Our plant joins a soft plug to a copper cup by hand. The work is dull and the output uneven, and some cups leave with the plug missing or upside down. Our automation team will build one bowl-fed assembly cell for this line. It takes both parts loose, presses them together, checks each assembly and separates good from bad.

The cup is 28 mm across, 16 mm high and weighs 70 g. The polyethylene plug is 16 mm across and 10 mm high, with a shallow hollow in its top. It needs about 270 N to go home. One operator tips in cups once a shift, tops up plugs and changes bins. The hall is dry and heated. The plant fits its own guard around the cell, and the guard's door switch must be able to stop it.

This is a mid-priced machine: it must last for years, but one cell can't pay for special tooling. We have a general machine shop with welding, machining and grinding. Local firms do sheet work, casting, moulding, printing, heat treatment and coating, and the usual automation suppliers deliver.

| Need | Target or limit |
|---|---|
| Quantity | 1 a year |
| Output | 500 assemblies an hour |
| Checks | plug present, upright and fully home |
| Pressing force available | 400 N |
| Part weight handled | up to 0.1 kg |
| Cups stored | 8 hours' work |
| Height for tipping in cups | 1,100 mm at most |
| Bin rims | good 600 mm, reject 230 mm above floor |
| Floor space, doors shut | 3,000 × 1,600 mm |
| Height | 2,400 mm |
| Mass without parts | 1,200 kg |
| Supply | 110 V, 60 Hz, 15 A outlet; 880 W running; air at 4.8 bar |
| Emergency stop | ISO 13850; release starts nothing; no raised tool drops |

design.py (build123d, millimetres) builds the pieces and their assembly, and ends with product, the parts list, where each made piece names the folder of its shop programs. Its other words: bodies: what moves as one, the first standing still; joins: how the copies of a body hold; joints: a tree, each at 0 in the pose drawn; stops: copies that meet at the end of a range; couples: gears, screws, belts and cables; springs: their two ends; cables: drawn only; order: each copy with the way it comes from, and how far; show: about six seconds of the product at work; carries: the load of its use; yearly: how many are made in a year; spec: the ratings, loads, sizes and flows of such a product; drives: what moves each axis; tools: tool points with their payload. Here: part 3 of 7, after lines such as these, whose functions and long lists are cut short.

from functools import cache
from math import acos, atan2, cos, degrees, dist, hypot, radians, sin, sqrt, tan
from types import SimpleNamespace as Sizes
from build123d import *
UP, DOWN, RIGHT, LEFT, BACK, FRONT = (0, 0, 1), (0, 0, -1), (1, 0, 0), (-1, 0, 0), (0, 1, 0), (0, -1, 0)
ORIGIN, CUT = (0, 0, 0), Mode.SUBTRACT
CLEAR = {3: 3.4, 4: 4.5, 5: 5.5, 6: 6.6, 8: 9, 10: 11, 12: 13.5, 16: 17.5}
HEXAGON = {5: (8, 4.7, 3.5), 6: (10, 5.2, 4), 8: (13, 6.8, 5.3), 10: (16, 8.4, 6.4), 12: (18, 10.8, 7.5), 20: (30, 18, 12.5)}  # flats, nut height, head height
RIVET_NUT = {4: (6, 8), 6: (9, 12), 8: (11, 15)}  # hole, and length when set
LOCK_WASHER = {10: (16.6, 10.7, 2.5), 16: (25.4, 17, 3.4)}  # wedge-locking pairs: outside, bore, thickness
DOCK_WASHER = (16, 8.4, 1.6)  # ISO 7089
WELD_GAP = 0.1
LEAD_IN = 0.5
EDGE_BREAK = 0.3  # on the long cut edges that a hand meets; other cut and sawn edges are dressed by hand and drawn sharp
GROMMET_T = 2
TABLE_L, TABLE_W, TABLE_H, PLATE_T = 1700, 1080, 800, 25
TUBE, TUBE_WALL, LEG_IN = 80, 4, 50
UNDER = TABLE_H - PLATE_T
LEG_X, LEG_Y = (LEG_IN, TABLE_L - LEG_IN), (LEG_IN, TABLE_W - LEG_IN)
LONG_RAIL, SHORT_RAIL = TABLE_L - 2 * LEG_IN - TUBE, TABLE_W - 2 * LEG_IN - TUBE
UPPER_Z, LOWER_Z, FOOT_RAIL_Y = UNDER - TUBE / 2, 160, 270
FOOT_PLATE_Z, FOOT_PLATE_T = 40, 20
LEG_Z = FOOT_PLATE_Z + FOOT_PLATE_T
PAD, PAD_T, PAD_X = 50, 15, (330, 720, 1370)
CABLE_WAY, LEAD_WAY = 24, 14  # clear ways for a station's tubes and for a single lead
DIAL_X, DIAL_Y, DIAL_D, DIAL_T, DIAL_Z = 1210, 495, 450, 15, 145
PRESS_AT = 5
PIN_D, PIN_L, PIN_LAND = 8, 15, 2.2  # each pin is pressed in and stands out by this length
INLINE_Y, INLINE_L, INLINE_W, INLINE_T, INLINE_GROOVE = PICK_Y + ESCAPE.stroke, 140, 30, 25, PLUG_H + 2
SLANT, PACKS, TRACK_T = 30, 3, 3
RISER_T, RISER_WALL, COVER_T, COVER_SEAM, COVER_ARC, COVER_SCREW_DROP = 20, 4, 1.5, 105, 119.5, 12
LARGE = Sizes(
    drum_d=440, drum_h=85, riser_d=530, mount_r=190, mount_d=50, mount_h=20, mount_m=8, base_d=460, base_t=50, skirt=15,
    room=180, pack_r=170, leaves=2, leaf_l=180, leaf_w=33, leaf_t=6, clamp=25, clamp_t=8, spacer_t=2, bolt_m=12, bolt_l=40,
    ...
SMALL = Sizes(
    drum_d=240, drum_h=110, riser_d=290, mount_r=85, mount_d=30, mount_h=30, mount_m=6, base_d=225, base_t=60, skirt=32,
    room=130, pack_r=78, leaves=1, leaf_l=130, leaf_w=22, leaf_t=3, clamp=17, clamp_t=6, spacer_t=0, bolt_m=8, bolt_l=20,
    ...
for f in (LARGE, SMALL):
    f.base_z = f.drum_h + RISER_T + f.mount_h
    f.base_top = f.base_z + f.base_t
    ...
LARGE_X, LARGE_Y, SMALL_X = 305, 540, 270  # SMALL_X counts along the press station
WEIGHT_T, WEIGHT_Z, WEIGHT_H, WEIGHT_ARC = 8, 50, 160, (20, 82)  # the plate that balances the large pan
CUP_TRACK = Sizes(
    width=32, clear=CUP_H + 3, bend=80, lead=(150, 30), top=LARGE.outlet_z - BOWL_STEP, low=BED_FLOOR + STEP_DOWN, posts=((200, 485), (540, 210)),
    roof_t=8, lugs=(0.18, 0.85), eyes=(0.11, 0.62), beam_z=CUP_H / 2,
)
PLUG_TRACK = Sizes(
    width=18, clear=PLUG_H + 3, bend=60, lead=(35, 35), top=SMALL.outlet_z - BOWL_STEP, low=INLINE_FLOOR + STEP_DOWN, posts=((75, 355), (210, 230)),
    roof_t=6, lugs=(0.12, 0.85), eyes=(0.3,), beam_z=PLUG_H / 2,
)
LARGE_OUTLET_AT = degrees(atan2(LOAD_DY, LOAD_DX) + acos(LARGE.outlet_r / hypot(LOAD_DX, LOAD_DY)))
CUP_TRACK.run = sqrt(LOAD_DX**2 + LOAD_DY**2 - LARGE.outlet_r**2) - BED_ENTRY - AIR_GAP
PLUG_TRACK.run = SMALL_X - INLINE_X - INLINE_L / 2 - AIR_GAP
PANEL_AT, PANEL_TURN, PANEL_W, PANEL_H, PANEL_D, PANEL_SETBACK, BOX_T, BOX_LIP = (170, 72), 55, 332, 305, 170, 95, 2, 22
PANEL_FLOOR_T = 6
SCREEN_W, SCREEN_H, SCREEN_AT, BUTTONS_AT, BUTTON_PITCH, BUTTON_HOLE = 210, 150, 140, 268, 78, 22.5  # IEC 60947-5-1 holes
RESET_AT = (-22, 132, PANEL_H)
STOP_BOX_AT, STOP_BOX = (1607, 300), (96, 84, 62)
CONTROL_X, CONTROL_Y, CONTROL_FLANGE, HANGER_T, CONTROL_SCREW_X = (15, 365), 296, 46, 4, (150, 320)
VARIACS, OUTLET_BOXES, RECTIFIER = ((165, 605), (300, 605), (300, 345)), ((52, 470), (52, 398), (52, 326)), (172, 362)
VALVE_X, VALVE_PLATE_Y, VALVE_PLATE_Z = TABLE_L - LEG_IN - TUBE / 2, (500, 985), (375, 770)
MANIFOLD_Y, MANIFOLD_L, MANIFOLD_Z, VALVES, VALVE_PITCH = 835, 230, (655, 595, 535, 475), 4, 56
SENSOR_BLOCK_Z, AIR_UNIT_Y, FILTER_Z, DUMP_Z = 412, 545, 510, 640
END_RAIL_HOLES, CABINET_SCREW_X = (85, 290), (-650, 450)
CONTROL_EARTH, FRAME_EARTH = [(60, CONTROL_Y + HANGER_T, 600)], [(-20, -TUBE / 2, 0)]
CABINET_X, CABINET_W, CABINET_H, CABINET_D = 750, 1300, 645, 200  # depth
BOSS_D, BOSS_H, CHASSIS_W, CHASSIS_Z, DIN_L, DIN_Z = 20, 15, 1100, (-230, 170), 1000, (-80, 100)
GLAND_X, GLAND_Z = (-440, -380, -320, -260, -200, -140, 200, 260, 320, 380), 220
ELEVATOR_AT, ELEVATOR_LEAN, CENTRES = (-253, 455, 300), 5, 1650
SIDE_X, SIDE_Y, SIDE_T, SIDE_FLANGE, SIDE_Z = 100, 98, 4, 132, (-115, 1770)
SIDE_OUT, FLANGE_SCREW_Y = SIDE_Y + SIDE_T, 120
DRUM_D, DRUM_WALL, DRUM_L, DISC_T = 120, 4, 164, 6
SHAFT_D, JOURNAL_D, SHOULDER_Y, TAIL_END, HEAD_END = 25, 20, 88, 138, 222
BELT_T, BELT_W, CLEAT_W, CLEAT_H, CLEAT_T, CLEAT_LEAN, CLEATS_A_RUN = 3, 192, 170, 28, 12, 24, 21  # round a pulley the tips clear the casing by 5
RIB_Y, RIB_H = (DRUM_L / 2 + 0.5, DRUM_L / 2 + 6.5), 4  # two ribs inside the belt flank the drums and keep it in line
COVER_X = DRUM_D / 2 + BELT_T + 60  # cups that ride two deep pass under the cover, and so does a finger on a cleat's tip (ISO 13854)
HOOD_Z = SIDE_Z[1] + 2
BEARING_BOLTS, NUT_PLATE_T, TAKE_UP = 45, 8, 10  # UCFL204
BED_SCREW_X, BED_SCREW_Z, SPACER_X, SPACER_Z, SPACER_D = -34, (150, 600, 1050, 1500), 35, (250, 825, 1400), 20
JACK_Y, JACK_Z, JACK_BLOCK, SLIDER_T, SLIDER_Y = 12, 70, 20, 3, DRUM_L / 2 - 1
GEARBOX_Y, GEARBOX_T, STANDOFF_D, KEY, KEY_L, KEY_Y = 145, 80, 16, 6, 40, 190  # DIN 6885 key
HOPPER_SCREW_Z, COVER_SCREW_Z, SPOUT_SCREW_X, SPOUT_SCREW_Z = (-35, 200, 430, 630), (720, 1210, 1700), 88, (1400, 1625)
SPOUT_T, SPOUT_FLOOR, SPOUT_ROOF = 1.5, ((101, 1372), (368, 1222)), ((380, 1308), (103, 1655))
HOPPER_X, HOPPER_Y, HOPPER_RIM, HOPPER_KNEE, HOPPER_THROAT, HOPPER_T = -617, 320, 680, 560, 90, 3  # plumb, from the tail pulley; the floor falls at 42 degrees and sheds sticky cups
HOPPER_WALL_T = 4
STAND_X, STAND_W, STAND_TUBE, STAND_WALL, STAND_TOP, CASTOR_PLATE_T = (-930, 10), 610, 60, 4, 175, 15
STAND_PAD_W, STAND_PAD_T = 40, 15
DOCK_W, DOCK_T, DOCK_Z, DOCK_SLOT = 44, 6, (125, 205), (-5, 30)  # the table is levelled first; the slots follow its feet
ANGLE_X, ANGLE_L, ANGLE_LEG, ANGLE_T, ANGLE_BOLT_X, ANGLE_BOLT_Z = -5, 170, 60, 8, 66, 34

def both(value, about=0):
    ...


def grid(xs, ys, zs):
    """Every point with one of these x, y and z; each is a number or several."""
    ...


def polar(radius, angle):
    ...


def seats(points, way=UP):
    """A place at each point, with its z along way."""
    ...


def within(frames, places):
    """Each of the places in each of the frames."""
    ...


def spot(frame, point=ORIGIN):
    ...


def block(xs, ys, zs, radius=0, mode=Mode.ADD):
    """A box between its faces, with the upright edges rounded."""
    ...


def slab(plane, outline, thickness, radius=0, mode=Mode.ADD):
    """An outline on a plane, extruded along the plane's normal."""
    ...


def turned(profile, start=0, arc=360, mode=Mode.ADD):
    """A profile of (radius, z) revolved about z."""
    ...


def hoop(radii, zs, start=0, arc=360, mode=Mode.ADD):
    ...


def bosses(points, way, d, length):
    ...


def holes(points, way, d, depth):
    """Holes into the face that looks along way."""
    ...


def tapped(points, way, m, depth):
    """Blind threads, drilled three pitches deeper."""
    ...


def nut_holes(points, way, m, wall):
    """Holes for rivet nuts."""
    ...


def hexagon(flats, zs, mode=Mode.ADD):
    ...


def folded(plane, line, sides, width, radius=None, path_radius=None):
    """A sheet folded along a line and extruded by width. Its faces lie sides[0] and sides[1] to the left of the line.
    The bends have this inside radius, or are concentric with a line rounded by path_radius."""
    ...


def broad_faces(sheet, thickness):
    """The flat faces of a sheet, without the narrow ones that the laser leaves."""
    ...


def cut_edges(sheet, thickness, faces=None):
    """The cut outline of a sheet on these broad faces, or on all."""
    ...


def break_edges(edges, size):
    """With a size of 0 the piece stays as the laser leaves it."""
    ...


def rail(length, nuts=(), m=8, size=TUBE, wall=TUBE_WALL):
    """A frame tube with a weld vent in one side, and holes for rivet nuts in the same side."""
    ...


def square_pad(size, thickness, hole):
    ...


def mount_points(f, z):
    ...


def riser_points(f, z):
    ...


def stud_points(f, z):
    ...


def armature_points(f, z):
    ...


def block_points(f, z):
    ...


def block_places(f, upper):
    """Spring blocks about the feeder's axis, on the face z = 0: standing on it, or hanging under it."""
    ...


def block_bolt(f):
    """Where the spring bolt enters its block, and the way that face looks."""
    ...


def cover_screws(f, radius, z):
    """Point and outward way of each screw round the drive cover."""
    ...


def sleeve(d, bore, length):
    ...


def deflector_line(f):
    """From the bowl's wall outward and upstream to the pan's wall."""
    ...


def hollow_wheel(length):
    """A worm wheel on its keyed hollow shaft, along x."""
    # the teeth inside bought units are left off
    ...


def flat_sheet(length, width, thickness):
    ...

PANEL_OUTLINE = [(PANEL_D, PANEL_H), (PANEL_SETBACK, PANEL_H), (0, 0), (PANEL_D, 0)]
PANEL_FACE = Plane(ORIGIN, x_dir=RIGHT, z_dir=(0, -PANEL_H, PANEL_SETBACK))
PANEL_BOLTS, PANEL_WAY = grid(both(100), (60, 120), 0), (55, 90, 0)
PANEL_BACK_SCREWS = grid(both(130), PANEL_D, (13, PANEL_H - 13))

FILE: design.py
def make_panel_shell():
    with BuildPart() as part:
        folded(Plane.YZ.offset(-PANEL_W / 2), [(PANEL_D, PANEL_H - BOX_LIP), *PANEL_OUTLINE, (PANEL_D, BOX_LIP)], (0, BOX_T), PANEL_W, BOX_T)
        with BuildSketch(PANEL_FACE):
            with Locations((0, SCREEN_AT)):
                Rectangle(SCREEN_W - 19, SCREEN_H - 29)
                with GridLocations(SCREEN_W - 40, SCREEN_H - 14, 2, 2):
                    Circle(CLEAR[4] / 2)
            with Locations((0, BUTTONS_AT)):
                with GridLocations(BUTTON_PITCH, 0, 3, 1):
                    Circle(BUTTON_HOLE / 2)
        extrude(amount=-BOX_T, mode=CUT)
        holes(PANEL_BOLTS, DOWN, CLEAR[6], BOX_T)
        holes([RESET_AT], UP, BUTTON_HOLE, BOX_T)
        holes([PANEL_WAY], DOWN, CABLE_WAY + 2 * GROMMET_T, BOX_T)
        nut_holes(PANEL_BACK_SCREWS, BACK, 4, BOX_T)
    return part.part


def make_panel_floor():
    """It clamps the shell's bottom to the bracket, and carries a push on the panel to the screws."""
    with BuildPart() as part:
        block(both(PANEL_W / 2 - 4), (10, PANEL_D - 10), (0, PANEL_FLOOR_T), 6)
        holes(PANEL_BOLTS, DOWN, CLEAR[6], PANEL_FLOOR_T)
        holes([PANEL_WAY], DOWN, CABLE_WAY + 2 * GROMMET_T, PANEL_FLOOR_T)
    return part.part


def make_panel_side(edge=EDGE_BREAK):
    with BuildPart() as part:
        slab(Plane.YZ, PANEL_OUTLINE, BOX_T, 2 * BOX_T)
        break_edges(cut_edges(part, BOX_T), edge)
    return part.part


def make_panel_back():
    with BuildPart() as part:
        block(both(PANEL_W / 2), (0, BOX_T), (2, PANEL_H - 2))
        fillet(part.edges().filter_by(Axis.Y), 4)
        holes([(x, 0, z) for x, _, z in PANEL_BACK_SCREWS], FRONT, CLEAR[4], BOX_T)
    return part.part


SCREEN_SCREWS = grid(both(SCREEN_W / 2 - 20), both(SCREEN_H / 2 - 7), 0)


def make_touch_panel():
    with BuildPart() as part:
        block(both(SCREEN_W / 2), both(SCREEN_H / 2), (0, 10), 5)
        chamfer(part.edges().group_by(Axis.Z)[-1], 2)
        block(both(SCREEN_W / 2 - 10), both(SCREEN_H / 2 - 15), (-40, 0))
        block(both(70), both(51), (5, 10), 8, CUT)
        holes(SCREEN_SCREWS, DOWN, 4, 8)
    return part.part


def make_screen_frame():
    with BuildPart() as part:
        block(both(70), both(51), (5, 9), 8)
        block(both(62), both(43), (5, 9), 4, CUT)
    return part.part


def make_screen():
    with BuildPart() as part:
        block(both(62), both(43), (5, 8), 4)
    return part.part


def button_stem():
    """Bezel and M22 barrel of a panel operator; the panel's face is z = 0."""
    turned([(0, -22), (11, -22), (11, 0), (15, 0), (15, 6), (13, 8), (0, 8)])


def make_start_button():
    with BuildPart() as part:
        button_stem()
        bosses([ORIGIN], UP, 23, 13)
    return part.part


def make_mode_switch():
    with BuildPart() as part:
        button_stem()
        block(both(4), both(13), (8, 24), 2)
    return part.part


def make_stop_button():
    with BuildPart() as part:
        button_stem()
        turned([(0, 8), (9, 8), (9, 18), (20, 18), (20, 26), (14, 31), (0, 33)])
    return part.part


def make_contact_block():
    """With the ring nut that draws its operator onto the panel."""
    with BuildPart() as part:
        bosses([(0, 0, -BOX_T)], DOWN, 32, 38)
        holes([(0, 0, -BOX_T)], UP, 22, 23)
    return part.part


STOP_BOX_SCREWS, STOP_BOX_WAY = grid(-30, both(28), 0), (-25, 0, 0)


def make_stop_box():
    length, width, height = STOP_BOX
    with BuildPart() as part:
        block(both(length / 2), both(width / 2), (0, height - 14), 6)
        block(both(length / 2 + 3), both(width / 2 + 3), (height - 14, height), 8)
        fillet(part.edges().group_by(Axis.Z)[-1], 3)
        holes([(0, 0, height)], UP, 22, 25)
        holes(STOP_BOX_SCREWS, DOWN, 6, 14)
    return part.part


# ---------------------------------------------------------------- feeder controls and air gear

BACK_SCREWS = grid(both(21), 0, 0)  # in the back of each unit that hangs on a plate
CONTROL_UNITS = [Pos(x, CONTROL_Y, z) for x, z in (*VARIACS, *OUTLET_BOXES, RECTIFIER)]
AIR_UNITS = [Pos(VALVE_X, y, z) * Rot(Z=90) for y, z in (*[(MANIFOLD_Y, z) for z in (*MANIFOLD_Z, SENSOR_BLOCK_Z)], (AIR_UNIT_Y, FILTER_Z),
    (AIR_UNIT_Y, DUMP_Z))]
MANIFOLD_SCREWS = grid(both(MANIFOLD_L / 2 - 7), 0, 0)
VALVE_PLATE_SCREWS = [spot(at, p) for k, at in enumerate(AIR_UNITS) for p in (MANIFOLD_SCREWS if k <= len(MANIFOLD_Z) else BACK_SCREWS)]
VALVE_PLATE_BOLTS = grid(VALVE_X - HANGER_T, [TABLE_W / 2 + y for y in END_RAIL_HOLES], UPPER_Z)


def make_control_plate(edge=EDGE_BREAK):
    lip, back, low = CONTROL_Y - CONTROL_FLANGE, CONTROL_Y + HANGER_T, LOWER_Z + TUBE / 2
    with BuildPart() as part:
        folded(Plane.YZ.offset(CONTROL_X[0]), [(lip, low), (back, low), (back, UNDER), (lip, UNDER)], (0, HANGER_T), CONTROL_X[1] - CONTROL_X[0], HANGER_T)
        block((0, LEG_IN + TUBE / 2 + 10), (lip, back), (UNDER - TUBE - 5, UNDER), mode=CUT)
        break_edges(cut_edges(part, HANGER_T), edge)
        holes(grid(CONTROL_SCREW_X, FOOT_RAIL_Y, (low + HANGER_T, UNDER)), UP, CLEAR[6], HANGER_T)
        holes([spot(at, p) for at in CONTROL_UNITS for p in BACK_SCREWS], FRONT, CLEAR[5], HANGER_T)
        holes([spot(at) for at in CONTROL_UNITS], FRONT, CABLE_WAY + 2 * GROMMET_T, HANGER_T)
        nut_holes(CONTROL_EARTH, BACK, 4, HANGER_T)
    return part.part


def make_feeder_control():
    """A variable transformer with its switch box beneath; its back is y = 0."""
    with BuildPart() as part:
        bosses([ORIGIN], FRONT, 108, 150)
        fillet(part.edges().sort_by(Axis.Y)[0], 16)
        block(both(54), (-10, 0), both(54))
        bosses([(0, -70, 0)], FRONT, 114, 8)
        block(both(42), (-142, -20), (-105, -30), 8)
        block(both(16), (-143, -139), (-68, -60), mode=CUT)
        holes(BACK_SCREWS, BACK, 5, 10)
    return part.part


def make_feeder_knob():
    with BuildPart() as part:
        bosses([(0, -150, 0)], FRONT, 66, 12)
        chamfer(part.edges().sort_by(Axis.Y)[0], 4)
    return part.part


def wall_box(width, depth, height):
    with BuildPart() as part:
        block(both(width / 2), (-depth, 0), both(height / 2))
        fillet(part.edges().filter_by(Axis.Y), 8)
        chamfer(part.edges().group_by(Axis.Y)[0], 3)
        bosses([(0, -depth, 0)], FRONT, 20, 5)
        holes(BACK_SCREWS, BACK, 5, 10)
    return part.part


def make_relay_box():
    return wall_box(66, 90, 62)


def make_fuse_box():
    return wall_box(80, 110, 76)


def make_valve_plate(edge=EDGE_BREAK):
    with BuildPart() as part:
        block((-HANGER_T, 0), VALVE_PLATE_Y, VALVE_PLATE_Z)
        for z in (*MANIFOLD_Z, SENSOR_BLOCK_Z):
            block((-HANGER_T, 0), both(MANIFOLD_L / 2 - 16, MANIFOLD_Y), both(14, z), mode=CUT)  # for the tubes
        fillet(part.edges().filter_by(Axis.X), 4)
        break_edges(cut_edges(part, HANGER_T), edge)
        holes([(0, y, z) for _, y, z in VALVE_PLATE_SCREWS], RIGHT, CLEAR[5], HANGER_T)
        holes([(0, y, z) for _, y, z in VALVE_PLATE_BOLTS], RIGHT, CLEAR[8], HANGER_T)
    return part.part


VALVE_X_SEATS = [(k - (VALVES - 1) / 2) * VALVE_PITCH for k in range(VALVES)]
MODULE_SCREWS = grid(VALVE_X_SEATS[:3], -24, -10)
CHECK_T = 22  # the second valve of each manifold works an upright axis, and has a pilot check behind it
CHECK_SCREWS = grid(both(11, VALVE_X_SEATS[1]), 0, 0)


def manifold_bar():
    block(both(MANIFOLD_L / 2), (-24, 0), both(26))
    holes(MANIFOLD_SCREWS, BACK, 5, 10)


def make_manifold():
    with BuildPart() as part:
        manifold_bar()
        holes(CHECK_SCREWS, BACK, 4, 10)
    return part.part


def make_pilot_check():
    with BuildPart() as part:
        block(both(17, VALVE_X_SEATS[1]), (0, CHECK_T), both(12), 2)
        holes(CHECK_SCREWS, FRONT, CLEAR[4], CHECK_T)
    return part.part


def make_valve():
    with BuildPart() as part:
        block(both(13), (-22, 0), both(20), 4)
        bosses([(0, -22, 8)], FRONT, 14, 8)
    return part.part


def make_sensor_block():
    with BuildPart() as part:
        manifold_bar()
        holes(MODULE_SCREWS, FRONT, 4, 10)
    return part.part


def make_input_module():
    with BuildPart() as part:
        add(make_valve())
        holes([(0, -22, -10)], FRONT, CLEAR[4], 22)
    return part.part


def make_filter_regulator():
    with BuildPart() as part:
        block(both(28), (-56, 0), both(24), 6)
        bosses([(0, -30, 24)], UP, 40, 45)
        holes(BACK_SCREWS, BACK, 5, 10)
    return part.part


def make_filter_bowl():
    with BuildPart() as part:
        turned([(0, 0), (20, 0), (20, -55), (15, -60), (15, -112), (6, -118), (6, -140), (0, -140)])
    return part.part


def make_air_gauge():
    with BuildPart() as part:
        bosses([ORIGIN], FRONT, 42, 14)
        holes([(0, -14, 0)], FRONT, 36, 2)
    return part.part


def make_dump_valve():
    with BuildPart() as part:
        block(both(28), (-40, 0), (-10, 30), 4)
        block((6, 28), (-40, -14), (-55, -10), 4)
        holes(BACK_SCREWS, BACK, 5, 10)
    return part.part


# ---------------------------------------------------------------- cabinet

CABINET_BOLTS = grid([TABLE_L / 2 + x - CABINET_X for x in CABINET_SCREW_X], BOX_T, both((UPPER_Z - LOWER_Z) / 2))
DOOR_FLANGE, DOOR_PLAY, DOOR_SWING, DOOR_EARTH = 18, 2, 110, (590, CABINET_D, -130)
HINGE_R, HINGE_H, HINGE_LEAF, HINGE_T, HINGE_PIN, HINGE_HOLE_X, HINGE_Z = 7, 60, 42, 4, 6, 30, 230
HINGES = grid(CABINET_W / 2 + BOX_T + HINGE_R, CABINET_D + BOX_T + HINGE_R, both(HINGE_Z))
HINGE_HOLE_Z = both(HINGE_H / 2 - 12)
END_SCREWS = [(x - HINGE_R, y - HINGE_HOLE_X, z + dz) for x, y, z in HINGES for dz in HINGE_HOLE_Z]
DOOR_SCREWS = [(x - HINGE_HOLE_X, y - HINGE_R, z + dz) for x, y, z in HINGES for dz in HINGE_HOLE_Z]
LATCH_IN, LATCH_L, LATCH_SQUARE, TONGUE_L, TONGUE_W, TONGUE_T = 46, 18, 8, 38, 16, 3
LATCHES = grid(LATCH_IN - CABINET_W / 2, CABINET_D + BOX_T, both(HINGE_Z))
CHASSIS_BOLTS = grid(both(CHASSIS_W / 2 - 20), 0, (CHASSIS_Z[0] + 20, CHASSIS_Z[1] - 20))
DIN_SCREW_X = both(DIN_L / 2 - 10)
CHASSIS_Y = 2 * BOX_T + BOSS_H
MAINS_GLAND, MAIN_SWITCH = grid(590, 100, both(CABINET_H / 2))
GUARD_SOCKET = (290, 150, CABINET_H / 2)
# Units on the lower rail: place, width, height, depth
MODULES = {"Breaker": (440, 36, 84, 70), "Power supply": (360, 60, 124, 115), "Safety relay": (270, 45, 100, 112), "Contactor": (170, 45, 80, 85),
           "Controller": (-30, 220, 110, 85), "Servo drive": (-220, 55, 150, 135), "Inverter": (-330, 70, 130, 120)}
STRIP = (0, 920, 56, 60)  # on the upper rail
EARTH_AT, SHELL_EARTH = (490, 20), (490, BOX_T, GLAND_Z)  # x and z of the chassis' earth point, and that of the shell
PLATE_EARTHS = [(CABINET_X + GLAND_X[-1], 950, 0), (140, 640, 0), (140, 420, 0), (140, 520, 0)]  # for the supply, elevator, control plate and frame


def make_cabinet_shell():
    top = CABINET_H / 2
    line = [(CABINET_D, top - BOX_LIP), (CABINET_D, top), (0, top), (0, -top), (CABINET_D, -top), (CABINET_D, BOX_LIP - top)]
    with BuildPart() as part:
        folded(Plane.YZ.offset(-CABINET_W / 2), line, (0, BOX_T), CABINET_W, BOX_T)
        holes(CABINET_BOLTS, BACK, CLEAR[8], BOX_T)
        holes(grid(GLAND_X, 0, GLAND_Z), FRONT, 16.2, BOX_T)
        holes([MAINS_GLAND], DOWN, 16.2, BOX_T)
        holes([MAIN_SWITCH], UP, BUTTON_HOLE, BOX_T)
        holes([GUARD_SOCKET], UP, 16.2, BOX_T)
        nut_holes([SHELL_EARTH], BACK, 4, BOX_T)
    return part.part


def make_cabinet_end(edge=EDGE_BREAK):
    with BuildPart() as part:
        block((0, BOX_T), (0, CABINET_D), both(CABINET_H / 2))
        fillet(part.edges().filter_by(Axis.X), 2 * BOX_T)
        with BuildSketch(Plane.YZ):
            with Locations(*[(CABINET_D / 2, z) for z in both(220)]):
                with GridLocations(0, 12, 1, 5):
                    SlotOverall(100, 4)  # vents
        extrude(amount=BOX_T, mode=CUT)
        break_edges(part.edges().filter_by(Plane.YZ), edge)
    return part.part


def make_cabinet_hinge_end(edge=EDGE_BREAK):
    with BuildPart() as part:
        add(make_cabinet_end(edge))
        nut_holes([(BOX_T, y, z) for _, y, z in END_SCREWS], RIGHT, 6, BOX_T)
    return part.part


def make_latch_strip():
    with BuildPart() as part:
        block((0, BOX_LIP), (0, BOX_T), both(CABINET_H / 2 - BOX_LIP))
    return part.part


def make_cabinet_door(edge=EDGE_BREAK):
    """Its long edges are folded over the shell."""
    top, lip = CABINET_H / 2 + DOOR_PLAY, CABINET_D - DOOR_FLANGE
    with BuildPart() as part:
        folded(Plane.YZ.offset(-CABINET_W / 2), [(lip, top), (CABINET_D, top), (CABINET_D, -top), (lip, -top)], (0, BOX_T), CABINET_W, BOX_T)
        break_edges(cut_edges(part, BOX_T), edge)
        holes(LATCHES, BACK, BUTTON_HOLE, BOX_T)
        nut_holes(DOOR_SCREWS, BACK, 6, BOX_T)
        nut_holes([DOOR_EARTH], FRONT, 4, BOX_T)
    return part.part


def make_hinge_base():
    """Leaf, outer knuckles and pin, and the bar that stops the open door."""
    face, half = HINGE_T - HINGE_R, HINGE_H / 2
    stop = Plane.XY.rotated((0, 0, -DOOR_SWING))
    with BuildPart() as part:
        block((-HINGE_R, face), (-HINGE_LEAF, -HINGE_R - 1), both(half))
        bosses([(0, 0, -half)], UP, HINGE_PIN, HINGE_H)
        slab(stop.offset(-half), [(-2 * HINGE_R, face), (0, face), (0, -face), (-2 * HINGE_R, -face)], HINGE_H)
        hoop((HINGE_PIN / 2, HINGE_R + 0.2), both(half / 2), mode=CUT)
        for z in (-half, half / 2):
            bosses([(0, 0, z)], UP, 2 * HINGE_R, half / 2)
            block((-HINGE_R, face), (-HINGE_LEAF, 0), (z, z + half / 2))
        holes(grid(face, -HINGE_HOLE_X, HINGE_HOLE_Z), RIGHT, CLEAR[6], HINGE_T)
    return part.part


def make_hinge_leaf():
    face, knuckle = HINGE_T - HINGE_R, HINGE_H / 4 - 0.05
    with BuildPart() as part:
        block((-HINGE_LEAF, -HINGE_R - 1), (-HINGE_R, face), both(HINGE_H / 2))
        block((-HINGE_LEAF, 0), (-HINGE_R, face), both(knuckle))
        bosses([(0, 0, -knuckle)], UP, 2 * HINGE_R, 2 * knuckle)
        Hole(HINGE_PIN / 2 + 0.05)
        holes(grid(-HINGE_HOLE_X, face, HINGE_HOLE_Z), BACK, CLEAR[6], HINGE_T)
    return part.part


def make_latch_housing():
    """Flange and M22 barrel; the door's face is z = 0."""
    with BuildPart() as part:
        turned([(6.05, -LATCH_L + 0.1), (11, -LATCH_L + 0.1), (11, 0), (14, 0), (13, 5), (9, 5), (9, -4), (6.05, -4)])
        hoop((6, 8.6), (-8, -4), 0, 120, CUT)
    return part.part


def make_latch_spindle():
    """A square key turns it. Its lug ends the quarter turn, and its inner square carries the tongue."""
    with BuildPart() as part:
        turned([(0, -LATCH_L), (6, -LATCH_L), (6, -3.95), (8.9, -3.95), (8.9, -2), (0, -2)])
        hoop((5, 8.5), (-7.9, -3), 0, 30)
        block(both(LATCH_SQUARE / 2), both(LATCH_SQUARE / 2), (0.2 - LATCH_L - TONGUE_T, 4))
        holes([(0, 0, -LATCH_L - TONGUE_T)], DOWN, 6, 11)
    return part.part


def make_latch_tongue():
    """It is cranked, and bears behind the latch strip."""
    root, tip, crank = -LATCH_L, -2 * BOX_T, TONGUE_L / 2
    with BuildPart() as part:
        folded(Plane.XZ.offset(-TONGUE_W / 2), [(-TONGUE_W / 2, root), (crank, root), (crank, tip), (TONGUE_L, tip)], (-TONGUE_T, 0), TONGUE_W, 1)
        chamfer(part.faces().sort_by(Axis.Z)[-1].edges().sort_by(Axis.X)[-1], 1)
        block(both(LATCH_SQUARE / 2), both(LATCH_SQUARE / 2), (root - TONGUE_T, root), mode=CUT)
    return part.part


def make_latch_nut():
    with BuildPart() as part:
        hexagon(27, (-BOX_T - 5, -BOX_T))
        Hole(11)
    return part.part


def make_chassis_boss():
    return sleeve(BOSS_D, 6, BOSS_H)


def make_chassis():
    with BuildPart() as part:
        block(both(CHASSIS_W / 2), (-BOX_T, 0), CHASSIS_Z)
        fillet(part.edges().filter_by(Axis.Y), 4)
        holes(CHASSIS_BOLTS, BACK, CLEAR[6], BOX_T)
        nut_holes([*grid(DIN_SCREW_X, 0, DIN_Z), (EARTH_AT[0], 0, EARTH_AT[1])], BACK, 4, BOX_T)
    return part.part


def make_din_rail():
    """EN 60715 top hat, 35 x 7.5."""
    half = [(0, 13.5), (6.5, 13.5), (6.5, 17.5), (7.5, 17.5), (7.5, 12.5), (1, 12.5)]
    with BuildPart() as part:
        slab(Plane.YZ.offset(-DIN_L / 2), half + [(y, -z) for y, z in half[::-1]], DIN_L)
        holes(grid(DIN_SCREW_X, 1, 0), BACK, CLEAR[4], 1)
    return part.part


def rail_module(width, height, depth):
    """A unit that clips on the top-hat rail, with a row of terminals on each shoulder."""
    with BuildPart() as part:
        block(both(width / 2), (3, 0.6 * depth), both(height / 2))
        block(both(width / 2), (3, depth), both(0.32 * height))
        block(both(width / 2), (3, 7.5), both(16.8), mode=CUT)
        block(both(width / 2), (6.5, 7.5), both(17.5), mode=CUT)
        for z in both(0.41 * height):
            block(both(width / 2 - 3), (0.6 * depth - 3, depth), both(4.2, z), mode=CUT)
    return part.part


def make_breaker():
    return rail_module(*MODULES["Breaker"][1:])


def make_power_supply():
    return rail_module(*MODULES["Power supply"][1:])


def make_safety_relay():
    return rail_module(*MODULES["Safety relay"][1:])


def make_contactor():
    return rail_module(*MODULES["Contactor"][1:])


def make_controller():
    return rail_module(*MODULES["Controller"][1:])


def make_servo_drive():
    return rail_module(*MODULES["Servo drive"][1:])


def make_inverter():
    return rail_module(*MODULES["Inverter"][1:])


def make_terminal_strip():
    return rail_module(*STRIP[1:])


LUG_T, LUG_END = 1.5, (0, 12, 16)


def make_earth_lug():
    """A toothed ring, and the barrel that takes the wire."""
    with BuildPart() as part:
        block(both(4.5), (-4.5, LUG_END[1] + 4.5), (0, LUG_T), 4)
        Hole(CLEAR[4] / 2)
        bosses([LUG_END], DOWN, 6, LUG_END[2])
    return part.part


def make_mains_plug():
    """NEMA 5-15; its cord leaves along x."""
    with BuildPart() as part:
        block((-40, 0), both(14), (0, 24), 6)
        for y in both(6.35):
            block((-56, -40), both(0.75, y), (14, 20.4))
        bosses([(-40, 0, 5)], LEFT, 4.8, 20)
    return part.part

def make_air_plug():
    """Quick coupling, ISO 6150 B; its hose leaves along x."""
    with BuildPart() as part:
        bosses([(0, 0, 9)], LEFT, 18, 25)
        bosses([(0, 0, 9)], LEFT, 12, 40)
        bosses([(0, 0, 9)], LEFT, 8, 49)
        holes([(0, 0, 9)], RIGHT, 5.5, 49)
    return part.part


def make_guard_socket():
    """Both channels of the stop circuit pass through it. A guard's door switch takes the place of its bridging plug."""
    with BuildPart() as part:
        turned([(0, -8), (8, -8), (8, 4), (6, 4), (6, 8), (7.5, 8), (7.5, 26), (0, 26)])
        hexagon(19, (0, 4))
    return part.part


def make_main_switch():
    with BuildPart() as part:
        button_stem()
        block(both(32), both(32), (0, 6), 5)
        block(both(7), both(26), (6, 30), 3)
    return part.part


# ---------------------------------------------------------------- elevator stand

STAND_L = STAND_X[1] - STAND_X[0]
DOCK_Y = both(STAND_W / 2 + STAND_WALL + DOCK_W / 2, ELEVATOR_AT[1])
ANGLE_SCREWS = grid(both(ANGLE_L / 2 - 20), 36, ANGLE_T)
ANGLE_BOLTS = grid(both(ANGLE_BOLT_X), ANGLE_T, ANGLE_BOLT_Z)
INNER_RAIL_Y = SIDE_OUT + ANGLE_SCREWS[0][1]


def make_stand_rail():
    return rail(STAND_L - 2 * STAND_TUBE, size=STAND_TUBE, wall=STAND_WALL)


def make_stand_pad():
    with BuildPart() as part:
        block(both(ANGLE_L / 2), both(STAND_PAD_W / 2), (0, STAND_PAD_T), 6)
        holes([(x, 0, 0) for x, _, _ in ANGLE_SCREWS], DOWN, 8, STAND_PAD_T)
    return part.part


def make_stand_end():
    return rail(STAND_W, size=STAND_TUBE, wall=STAND_WALL)


def make_stand_dock():
    """A slotted lug beside the stand, which bolts to the table."""
    with BuildPart() as part:
        with BuildSketch(Plane.YZ):
            with Locations((0, sum(DOCK_Z) / 2)):
                RectangleRounded(DOCK_W, DOCK_Z[1] - DOCK_Z[0], 3)
            with Locations((0, LOWER_Z + sum(DOCK_SLOT) / 2)):
                SlotCenterToCenter(DOCK_SLOT[1] - DOCK_SLOT[0], CLEAR[8] + 1, rotation=90, mode=CUT)
        extrude(amount=-DOCK_T)
    return part.part


def make_dock_washer():
    return sleeve(*DOCK_WASHER)


def make_stand_cap():
    with BuildPart() as part:
        block(both(STAND_TUBE / 2 - 1), both(STAND_TUBE / 2 - 1), (0, STAND_WALL), 5)
    return part.part


def make_castor_plate():
    return square_pad(PAD, CASTOR_PLATE_T, 12)


CASTOR_H, WHEEL_D, CASTOR_TRAIL, CASTOR_STEM = STAND_TOP - STAND_TUBE - CASTOR_PLATE_T, 75, 25, 14


def make_castor_fork():
    """With its swivel, M12 stem, axle and brake pedal."""
    axle = (CASTOR_TRAIL, WHEEL_D / 2)
    with BuildPart() as part:
        slab(Plane.XZ.offset(-19), [(-26, 88), (axle[0] - 10, axle[1] - 10), (axle[0] + 12, axle[1] - 10), (36, 88)], 38, 4)
        block((-40, 70), both(15), (0, 82), mode=CUT)
        block((30, 78), both(12), (82, 86))
        turned([(0, 88), (28, 88), (28, 96), (14, 98), (14, CASTOR_H), (6, CASTOR_H), (6, CASTOR_H + CASTOR_STEM), (0, CASTOR_H + CASTOR_STEM)])
        bosses([(axle[0], -22, axle[1])], BACK, 9, 44)
    return part.part


def make_castor_wheel():
    with BuildPart() as part:
        bosses([(0, -14, 0)], BACK, WHEEL_D, 28)
        fillet(part.edges().filter_by(GeomType.CIRCLE), 5)
        holes([(0, 14, 0)], BACK, 9, 28)
    return part.part


def make_elevator_foot():
    with BuildPart() as part:
        folded(Plane.YZ.offset(-ANGLE_L / 2), [(0, ANGLE_LEG), (0, 0), (ANGLE_LEG, 0)], (0, ANGLE_T), ANGLE_L, 10)
        holes(ANGLE_SCREWS, UP, CLEAR[8], ANGLE_T)
        holes(ANGLE_BOLTS, BACK, CLEAR[10], ANGLE_T)
    return part.part


# ---------------------------------------------------------------- elevator

GEARBOX_BOLTS = grid(both(35), 0, both(35))
JACK_SCREWS = grid(both(17), 0, JACK_Z)
BEARING_SCREW, SIDE_EARTH = [(0, 16, 29)], [(10, SIDE_OUT, 380)]


def elevator_side(side, edge):
    """side is 1 for the far one, which carries the gearmotor, and -1 for the near one."""
    def face(points):
        return [(x, SIDE_OUT, z) for x, _, z in points]

    feet = [spot(Rot(Y=-ELEVATOR_LEAN), (ANGLE_X + x, 0, STAND_TOP + STAND_PAD_T + z - ELEVATOR_AT[2])) for x, _, z in ANGLE_BOLTS]
    with BuildPart() as part:
        folded(Plane.XY.offset(SIDE_Z[0]), [(-SIDE_X, SIDE_FLANGE), (-SIDE_X, SIDE_Y), (SIDE_X, SIDE_Y)], (0, SIDE_T), SIDE_Z[1] - SIDE_Z[0], SIDE_T)
        break_edges(cut_edges(part, SIDE_T), edge)
        with BuildSketch(Plane.XZ.offset(-SIDE_OUT)):
            SlotCenterToCenter(2 * TAKE_UP, SHAFT_D + 1, rotation=90)
            with GridLocations(2 * BEARING_BOLTS, 0, 2, 1):
                SlotCenterToCenter(2 * TAKE_UP, CLEAR[10], rotation=90)
        extrude(amount=SIDE_T, mode=CUT)
        holes(face([(0, 0, CENTRES)]), BACK, SHAFT_D + 1, SIDE_T)
        holes(face(feet + grid(both(BEARING_BOLTS), 0, CENTRES)), BACK, CLEAR[10], SIDE_T)
        holes(face(grid(SPACER_X, 0, SPACER_Z)), BACK, CLEAR[8], SIDE_T)
        holes(face(grid(BED_SCREW_X, 0, BED_SCREW_Z)), BACK, CLEAR[6], SIDE_T)
        nut_holes(face(JACK_SCREWS), BACK, 6, SIDE_T)
        holes(face(grid(SPOUT_SCREW_X, 0, SPOUT_SCREW_Z)), BACK, 4, SIDE_T)
        holes(grid(-SIDE_X, FLANGE_SCREW_Y, HOPPER_SCREW_Z + COVER_SCREW_Z), LEFT, CLEAR[6], SIDE_T)
        if side > 0:
            nut_holes([(x, SIDE_OUT, CENTRES + z) for x, _, z in GEARBOX_BOLTS], BACK, 6, SIDE_T)
            nut_holes(SIDE_EARTH, BACK, 4, SIDE_T)
        else:
            mirror(about=Plane.XZ, mode=Mode.REPLACE)
    return part.part


def make_near_side(edge=EDGE_BREAK):
    return elevator_side(-1, edge)


def make_far_side(edge=EDGE_BREAK):
    return elevator_side(1, edge)


def make_slider_bed():
    """It backs the loaded run of the belt."""
    face, lip = 0.5 - DRUM_D / 2, BED_SCREW_X + 14
    with BuildPart() as part:
        folded(Plane.XY.offset(100), [(lip, SLIDER_Y), (face, SLIDER_Y), (face, -SLIDER_Y), (lip, -SLIDER_Y)], (0, SLIDER_T), CENTRES - 200, SLIDER_T)
        nut_holes(grid(BED_SCREW_X, SLIDER_Y, BED_SCREW_Z), BACK, 6, 2 * SLIDER_Y)
    return part.part


def make_bed_spacer():
    return sleeve(STANDOFF_D, CLEAR[6], SIDE_Y - SLIDER_Y)


def make_side_spacer():
    with BuildPart() as part:
        bosses([ORIGIN], UP, SPACER_D, 2 * SIDE_Y)
        chamfer(part.edges().filter_by(GeomType.CIRCLE), LEAD_IN)
        tapped([ORIGIN], DOWN, 8, 16)
        tapped([(0, 0, 2 * SIDE_Y)], UP, 8, 16)
    return part.part


def make_pulley_drum():
    return sleeve(DRUM_D, DRUM_D - 2 * DRUM_WALL, DRUM_L)


def make_pulley_disc():
    return sleeve(DRUM_D - 2 * DRUM_WALL - 2 * WELD_GAP, SHAFT_D + 2 * WELD_GAP, DISC_T)


def journal(end):
    """A shaft's end from its tip to the shoulder; 0.02 of play in the bearing."""
    r = JOURNAL_D / 2 - 0.01
    return [(r - 1, end), (r, end - 1), (r, SHOULDER_Y), (SHAFT_D / 2, SHOULDER_Y)]


def pulley_shaft(end):
    turned([(0, end), *journal(end), *[(r, -z) for r, z in journal(TAIL_END)[::-1]], (0, -TAIL_END)])


def make_tail_shaft():
    with BuildPart() as part:
        pulley_shaft(TAIL_END)
    return part.part


def make_head_shaft():
    with BuildPart() as part:
        pulley_shaft(HEAD_END)
        with BuildSketch(Plane((0, 3.5 - JOURNAL_D / 2, KEY_Y), x_dir=UP, z_dir=FRONT)):
            SlotOverall(KEY_L, KEY)
        extrude(amount=KEY, mode=CUT)
    return part.part


def make_flange_bearing():
    with BuildPart() as part:
        with BuildSketch():
            Circle(30)
            with GridLocations(2 * BEARING_BOLTS, 0, 2, 1):
                Circle(12)
            lean = degrees(acos(18 / BEARING_BOLTS))
            (x0, y0), (x1, y1) = polar(30, lean), polar(12, lean)
            edge = [(BEARING_BOLTS + x1, y1), (x0, y0), (-x0, y0), (-BEARING_BOLTS - x1, y1)]
            Polygon(*edge, *[(-x, -y) for x, y in edge], align=None)
        extrude(amount=12)
        bosses([ORIGIN], UP, 60, 24)
        Hole(16.05)
        hoop((10, 20.05), (7.95, 18.05), mode=CUT)
        holes(grid(both(BEARING_BOLTS), 0, 12), UP, 12, 12)
    return part.part


def make_bearing_insert():
    with BuildPart() as part:
        hoop((JOURNAL_D / 2, 16), (2, 34))
        hoop((15, 20), (8, 18))
        holes(BEARING_SCREW, BACK, 6, 8)
    return part.part


def make_nut_plate():
    with BuildPart() as part:
        block(both(BEARING_BOLTS + 11), both(20), (0, NUT_PLATE_T), 12)
        Hole(JOURNAL_D / 2 + 2)
        holes(grid(both(BEARING_BOLTS), 0, 0), DOWN, 10, NUT_PLATE_T)
    return part.part


def make_jack_block():
    with BuildPart() as part:
        block(both(25), (0, JACK_BLOCK), both(JACK_BLOCK / 2))
        holes([(x, 0, 0) for x, _, _ in JACK_SCREWS], FRONT, CLEAR[6], JACK_BLOCK)
        holes([(0, JACK_Y, JACK_BLOCK / 2)], UP, 8, JACK_BLOCK)
    return part.part


def belt_band(ys, inside, outside):
    with BuildSketch(Plane.XZ.offset(-max(ys))) as loop:
        with Locations((0, CENTRES / 2)):
            SlotCenterToCenter(CENTRES, outside, rotation=90)
            SlotCenterToCenter(CENTRES, inside, rotation=90, mode=CUT)
    extrude(loop.sketch, max(ys) - min(ys))


def make_belt():
    # a hinge lacing lets it be changed with the sides in place; it is drawn endless
    with BuildPart() as part:
        belt_band(both(BELT_W / 2), DRUM_D, DRUM_D + 2 * BELT_T)
        for side in both(1):
            belt_band([side * y for y in RIB_Y], DRUM_D - 2 * RIB_H, DRUM_D + BELT_T)
    return part.part


def make_cleat():
    """A scoop that carries on the face that looks along -z; past the head, its steep back sheds parts into the spout."""
    with BuildPart() as part:
        slab(Plane.XZ.offset(-CLEAT_W / 2), [(0, -CLEAT_T / 2), (CLEAT_H, -2 - CLEAT_LEAN), (CLEAT_H, 2 - CLEAT_LEAN), (0, CLEAT_T / 2)], CLEAT_W)
    return part.part


MOTOR_X, MOTOR_SOCKET = 100, (185, GEARBOX_T / 2, -95)


def make_gearmotor():
    """Helical-worm box about the head shaft, with the motor hanging beside the spout."""
    middle = GEARBOX_T / 2
    with BuildPart() as part:
        bosses([(MOTOR_X, middle, -80)], DOWN, 112, 150)
        fillet(part.edges().sort_by(Axis.Z)[0], 18)
        with Locations((MOTOR_X, middle, -135)):
            with PolarLocations(57, 16):
                Box(8, 3, 95)  # cooling ribs
        block((-55, 70), (0, GEARBOX_T), both(55), 6)
        block((45, 158), (-5, GEARBOX_T + 5), (-82, -10), 20)
        block((150, 200), both(30, middle), (-160, MOTOR_SOCKET[2]), 5)  # terminal box
        holes([ORIGIN], FRONT, 35.1, GEARBOX_T)
        holes([(0, middle - 10.1, 0)], FRONT, 64, 20.2)
        holes(GEARBOX_BOLTS, FRONT, CLEAR[6], GEARBOX_T)
    return part.part


def make_gearmotor_output():
    return hollow_wheel(GEARBOX_T)


def make_motor_standoff():
    return sleeve(STANDOFF_D, CLEAR[6], GEARBOX_Y - SIDE_OUT)


def up_the_belt(height):
    """How far up the hopper's wall a plumb height lies."""
    return (height - (SIDE_X + HOPPER_WALL_T) * sin(radians(ELEVATOR_LEAN))) / cos(radians(ELEVATOR_LEAN))


def hopper_wall_x(height):
    """Where the hopper's sheets end at its wall, at a plumb height."""
    return height * tan(radians(ELEVATOR_LEAN)) - (SIDE_X + HOPPER_WALL_T) / cos(radians(ELEVATOR_LEAN)) - WELD_GAP


def make_elevator_cover(edge=EDGE_BREAK):
    """A hat section over the loaded run."""
    half, mouth = [(-SIDE_X, SIDE_FLANGE), (-SIDE_X, SIDE_OUT), (-COVER_X, SIDE_OUT)], round(up_the_belt(HOPPER_RIM)) + 1
    with BuildPart() as part:
        folded(Plane.XY.offset(mouth), half + [(x, -y) for x, y in half[::-1]], (-SPOUT_T, 0), HOOD_Z - mouth, SPOUT_T)
        break_edges(cut_edges(part, SPOUT_T), edge)
        holes(grid(-SIDE_X, both(FLANGE_SCREW_Y), COVER_SCREW_Z), RIGHT, CLEAR[6], SPOUT_T)
    return part.part


def make_elevator_hood(edge=EDGE_BREAK):
    """It closes the head, from the cover to the spout."""
    line = [(-COVER_X - SPOUT_T, HOOD_Z), (SIDE_X, HOOD_Z), (SIDE_X, SPOUT_ROOF[1][1] + 2)]
    with BuildPart() as part:
        folded(Plane.XZ.offset(-SIDE_OUT), line, (0, SPOUT_T), 2 * SIDE_OUT, SPOUT_T)
        break_edges(cut_edges(part, SPOUT_T), edge)
    return part.part


def make_spout_side(edge=EDGE_BREAK):
    lap = SPOUT_SCREW_X - 10
    with BuildPart() as part:
        slab(Plane.XZ, [(lap, SPOUT_FLOOR[0][1]), *SPOUT_FLOOR, *SPOUT_ROOF, (lap, SPOUT_ROOF[1][1])], SPOUT_T)
        break_edges(cut_edges(part, SPOUT_T), edge)
        holes(grid(SPOUT_SCREW_X, 0, SPOUT_SCREW_Z), BACK, CLEAR[4], SPOUT_T)
    return part.part


def make_spout_floor():
    return flat_sheet(round(dist(*SPOUT_FLOOR)), 2 * SIDE_OUT, SPOUT_T)


def make_spout_roof():
    return flat_sheet(round(dist(*SPOUT_ROOF)), 2 * SIDE_OUT, SPOUT_T)


# ---------------------------------------------------------------- hopper; its sheets meet corner to corner

RELIEF = 5  # a trimmed edge starts so far from the bend


def hopper_edges(sheet):
    """The outline of the outside, and the inside of the rim; the roots of the corner seams stay square."""
    middle = Vector(HOPPER_X / 2, 0, HOPPER_KNEE)
    outside = broad_faces(sheet, HOPPER_T).filter_by(lambda face: face.normal_at().dot(face.center() - middle) > 0)
    inner_rim = cut_edges(sheet, HOPPER_T).group_by(Axis.Z)[-1].sort_by_distance(middle)[0]
    return [*cut_edges(sheet, HOPPER_T, outside), inner_rim]


def make_hopper_wall(edge=EDGE_BREAK):
    rim, knee, throat = (up_the_belt(z) for z in (HOPPER_RIM, HOPPER_KNEE, HOPPER_THROAT))
    half = [(SIDE_FLANGE, -60), (SIDE_FLANGE, throat + 40), (HOPPER_Y + 4, knee - 3), (HOPPER_Y + 4, rim), (SIDE_Y, rim), (SIDE_Y, throat)]
    with BuildPart() as part:
        slab(Plane.YZ, half + [(-y, z) for y, z in half[::-1]], HOPPER_WALL_T)
        break_edges(cut_edges(part, HOPPER_WALL_T).sort_by_distance((0, 0, throat))[1:], edge)  # the root of the floor's seam stays square
        holes(grid(0, both(FLANGE_SCREW_Y), HOPPER_SCREW_Z), LEFT, CLEAR[6], HOPPER_WALL_T)
    return part.part


def make_hopper_floor(edge=EDGE_BREAK):
    knee, throat = (HOPPER_X, HOPPER_KNEE), (hopper_wall_x(HOPPER_THROAT), HOPPER_THROAT)
    length = dist(knee, throat)
    down = Vector(throat[0] - knee[0], 0, throat[1] - knee[1])
    slope = Plane((knee[0], 0, knee[1]), x_dir=down, z_dir=Vector(BACK).cross(down))
    taper = [(RELIEF, HOPPER_Y), (RELIEF, HOPPER_Y - (HOPPER_Y - SIDE_Y) * RELIEF / length), (length, SIDE_Y), (length, HOPPER_Y)]
    with BuildPart() as part:
        folded(Plane.XZ.offset(-HOPPER_Y), [(HOPPER_X, HOPPER_RIM), knee, throat], (-HOPPER_T, 0), 2 * HOPPER_Y, HOPPER_T)
        for side in both(1):
            slab(slope, [(s, side * y) for s, y in taper], HOPPER_T, mode=CUT)
        break_edges(hopper_edges(part), edge)
    return part.part


def hopper_side(side, edge):
    knee, throat = (HOPPER_Y, HOPPER_KNEE), (SIDE_Y, HOPPER_THROAT)
    length = dist(knee, throat)
    down = Vector(0, throat[0] - knee[0], throat[1] - knee[1])
    slope = Plane((0, *knee), x_dir=RIGHT, z_dir=Vector(RIGHT).cross(down))
    tip, fold, top = (hopper_wall_x(z) for z in (HOPPER_THROAT - HOPPER_T, HOPPER_KNEE - RELIEF - HOPPER_T / 2, HOPPER_RIM))
    corner = HOPPER_X + (tip - HOPPER_X) * RELIEF / length
    with BuildPart() as part:
        folded(Plane.YZ.offset(HOPPER_X), [(HOPPER_Y, HOPPER_RIM), knee, throat], (0, HOPPER_T), fold - HOPPER_X, HOPPER_T)
        slab(Plane.XZ.offset(-HOPPER_Y - HOPPER_T), [(fold, HOPPER_KNEE + RELIEF), (top, HOPPER_RIM), (fold, HOPPER_RIM)], HOPPER_T)
        slab(slope, [(HOPPER_X, RELIEF), (corner, RELIEF), (tip, length), (HOPPER_X, length)], HOPPER_T, mode=CUT)
        block((HOPPER_X, corner), (SIDE_Y, HOPPER_Y + HOPPER_T), (HOPPER_THROAT, HOPPER_KNEE + RELIEF), mode=CUT)
        slab(slope, [(fold, RELIEF), (fold, length), (tip, length)], HOPPER_T, mode=CUT)
        break_edges(hopper_edges(part), edge)
        if side < 0:
            mirror(about=Plane.XZ, mode=Mode.REPLACE)
    return part.part


def make_hopper_near_side(edge=EDGE_BREAK):
    return hopper_side(-1, edge)


def make_hopper_far_side(edge=EDGE_BREAK):
    return hopper_side(1, edge)


# ---------------------------------------------------------------- where each copy stands

AT, FASTENERS = {}, {}
DOWEL = f"ISO2338 {PIN_D}x{2 * PIN_L}"


def fasten(name, standard, places):
    FASTENERS[name], AT[name] = standard, places


def frame_at(origin, x_dir, z_dir):
    return Location(Plane(origin, x_dir=x_dir, z_dir=z_dir))


def locate(name, pairs):
    """A round dowel at the first point of each pair and a diamond pin at the second; the points lie on the joint's face."""
    fasten(f"{name} dowel", DOWEL, [at * Pos(*first) * Pos(Z=-PIN_L) for at, (first, _) in pairs])
    AT[f"{name} diamond pin"] = [at * frame_at(second, Vector(second) - Vector(first), UP) for at, (first, second) in pairs]


RIVET_NUTS = {m: [] for m in RIVET_NUT}


def rivet_nuts(m, screws, grip, *hosts):
    """A rivet nut under each screw, so far from its head; the hosts take equal shares."""
    AT.setdefault(f"Rivet nut M{m}", []).extend(within(screws, [Pos(Z=-grip)]))
    RIVET_NUTS[m] += [host for host in hosts for _ in range(len(screws) // len(hosts))]


def station(angle):
    """On the table's top under the dial's centre, with x through a station."""
    return Pos(DIAL_X, DIAL_Y, TABLE_H) * Rot(Z=angle)


# Table
PAD_Y = both(SHORT_RAIL / 2 - PAD / 2, TABLE_W / 2)
AT["Leg"] = [Pos(*p) * Rot(Y=90) for p in grid(LEG_X, LEG_Y, (LEG_Z + UNDER) / 2)]
AT["Front rail"] = [Pos(TABLE_L / 2, LEG_Y[0], UPPER_Z)]
AT["Rear rail"] = seats(grid(TABLE_L / 2, LEG_Y[1], (UPPER_Z, LOWER_Z)))
AT["Foot rail"] = [Pos(TABLE_L / 2, FOOT_RAIL_Y, LOWER_Z) * Rot(X=90)]
AT["Short rail"] = [Pos(x, TABLE_W / 2, z) * Rot(Z=turn) for x, z, turn in ((LEG_X[0], UPPER_Z, -90), (LEG_X[1], LOWER_Z, 90), (TABLE_L / 2, UPPER_Z, 90))]
AT["Dock rail"] = [Pos(LEG_X[0], TABLE_W / 2, LOWER_Z) * Rot(Z=90)]
AT["End rail"] = [Pos(LEG_X[1], TABLE_W / 2, UPPER_Z) * Rot(Z=90)]
AT["Foot plate"] = seats(grid(LEG_X, LEG_Y, FOOT_PLATE_Z))
AT["Plate pad"] = seats(grid(PAD_X, PAD_Y, UNDER - PAD_T))
AT["Levelling foot"] = seats(grid(LEG_X, LEG_Y, 0))
AT["Top plate"] = [Pos(Z=UNDER)]
fasten("Levelling nut", "ISO4032 M20", seats(grid(LEG_X, LEG_Y, FOOT_PLATE_Z), DOWN))
fasten("Plate screw", "ISO4762 M12x35", seats(grid(PAD_X, PAD_Y, UNDER - PAD_T), DOWN))

# Feeders
DIAL = station(PRESS_AT)
LARGE.drive, SMALL.drive = Pos(LARGE_X, LARGE_Y, TABLE_H) * Rot(Z=LARGE_OUTLET_AT), DIAL * Pos(SMALL_X, INLINE_Y + SMALL.outlet_r) * Rot(Z=-90)
FEEDERS = {"Large": LARGE, "Small": SMALL}
for size, f in FEEDERS.items():
    f.bowl = f.drive * Pos(Z=f.bowl_z) * Rot(Z=f.outlet)
    blocks = within(f.drive * Pos(Z=f.base_top), block_places(f, False)) + within(f.drive * Pos(Z=f.carrier_z), block_places(f, True))
    f.spring_seats = within(blocks, seats([block_bolt(f)[0]], block_bolt(f)[1]))
    AT[f"{size} riser drum"] = [f.drive]
    AT[f"{size} riser plate"] = [f.drive * Pos(Z=f.drum_h)]
    AT[f"{size} rubber mount"] = within(f.drive, seats(mount_points(f, f.base_z - f.mount_h)))
    AT[f"{size} base"] = [f.drive * Pos(Z=f.base_z)]
    AT[f"{size} spring block"] = blocks
    AT[f"{size} leaf spring"] = within(f.spring_seats[:PACKS], seats(grid(0, (f.leaf_l - f.clamp) / 2, [k * (f.leaf_t + f.spacer_t) for k in range(f.leaves)])))
    AT[f"{size} spring clamp"] = within(f.spring_seats, [Pos(Z=f.pack_t)])
    AT[f"{size} magnet"] = [f.drive * Pos(Z=f.magnet_z)]
    AT[f"{size} armature"] = AT[f"{size} carrier"] = [f.drive * Pos(Z=f.carrier_z)]
    AT[f"{size} drive cover"] = [f.drive * Pos(Z=f.base_z + f.skirt) * Rot(Z=k * 360 / PACKS) for k in range(PACKS)]
    AT[f"{size} bowl floor"] = AT[f"{size} bowl wall"] = AT[f"{size} spiral"] = AT[f"{size} pan wall"] = [f.bowl]
    AT[f"{size} bowl hub"] = AT[f"{size} bowl cone"] = [f.bowl * Pos(Z=TRACK_T)]
    AT[f"{size} selector"] = [f.bowl * Pos(Z=f.rise)]
    AT[f"{size} lead fence"] = AT[f"{size} exit fence"] = [f.bowl * Pos(Z=f.rise + TRACK_T)]
    AT[f"{size} pan floor"] = [f.bowl * Pos(Z=f.pan_z)]
    inner, outer = (Vector(*p, f.pan_z + f.wall_t) for p in deflector_line(f))
    AT[f"{size} pan end"] = [f.bowl * frame_at(inner, outer - inner, (outer - inner).cross(Vector(UP)))]
    AT[f"{size} spring bolt"] = within(f.spring_seats, [Pos(Z=f.pack_t + f.clamp_t)])
    AT[f"{size} centre washer"] = [f.bowl * Pos(Z=TRACK_T + f.cone_h + f.wall_t)]
    large = f is LARGE
    fasten(f"{size} riser screw", f"ISO4762 M10x{120 if large else 150}", within(f.drive, seats(riser_points(f, f.drum_h + RISER_T))))
    fasten(f"{size} mount screw", f"ISO4762 M{f.mount_m}x{f.base_t + 10}", within(f.drive, seats(mount_points(f, f.base_top))))
    fasten(f"{size} block screw", f"ISO4762 M{f.block_m}x{45 if large else 30}", within(blocks, seats(block_points(f, f.block_h))))
    fasten(f"{size} magnet stud", f"ROD M{f.stud_m}x{f.stud_l}", within(f.drive, seats(stud_points(f, f.base_top + f.stud_l - 1.5 * f.stud_m))))
    fasten(f"{size} gap nut", f"ISO4032 M{f.stud_m}", within(f.drive,
        seats(stud_points(f, f.magnet_z - HEXAGON[f.stud_m][1]) + stud_points(f, f.magnet_z + f.magnet_foot))))
    fasten(f"{size} armature screw", f"ISO4762 M{f.block_m}x{30 if large else 14}", within(f.drive, seats(armature_points(f, f.bowl_z - f.block_m - 1))))
    fasten(f"{size} cover screw", "ISO7380 M5x10", [f.drive * seats([p], way)[0]
        for p, way in cover_screws(f, f.base_d / 2 + COVER_T, f.base_top - COVER_SCREW_DROP)])
    fasten(f"{size} centre screw", f"ISO4762 M{f.centre_m}x{60 if large else 35}", within(AT[f"{size} centre washer"], [Pos(Z=LOCK_WASHER[f.centre_m][2])]))
AT["Leaf spacer"] = within(LARGE.spring_seats, [Pos(Z=LARGE.leaf_t)])
AT["Balance plate"] = [LARGE.bowl * Pos(Z=WEIGHT_Z)]

# Gravity tracks
TRACKS = {"Cup": CUP_TRACK, "Plug": PLUG_TRACK}
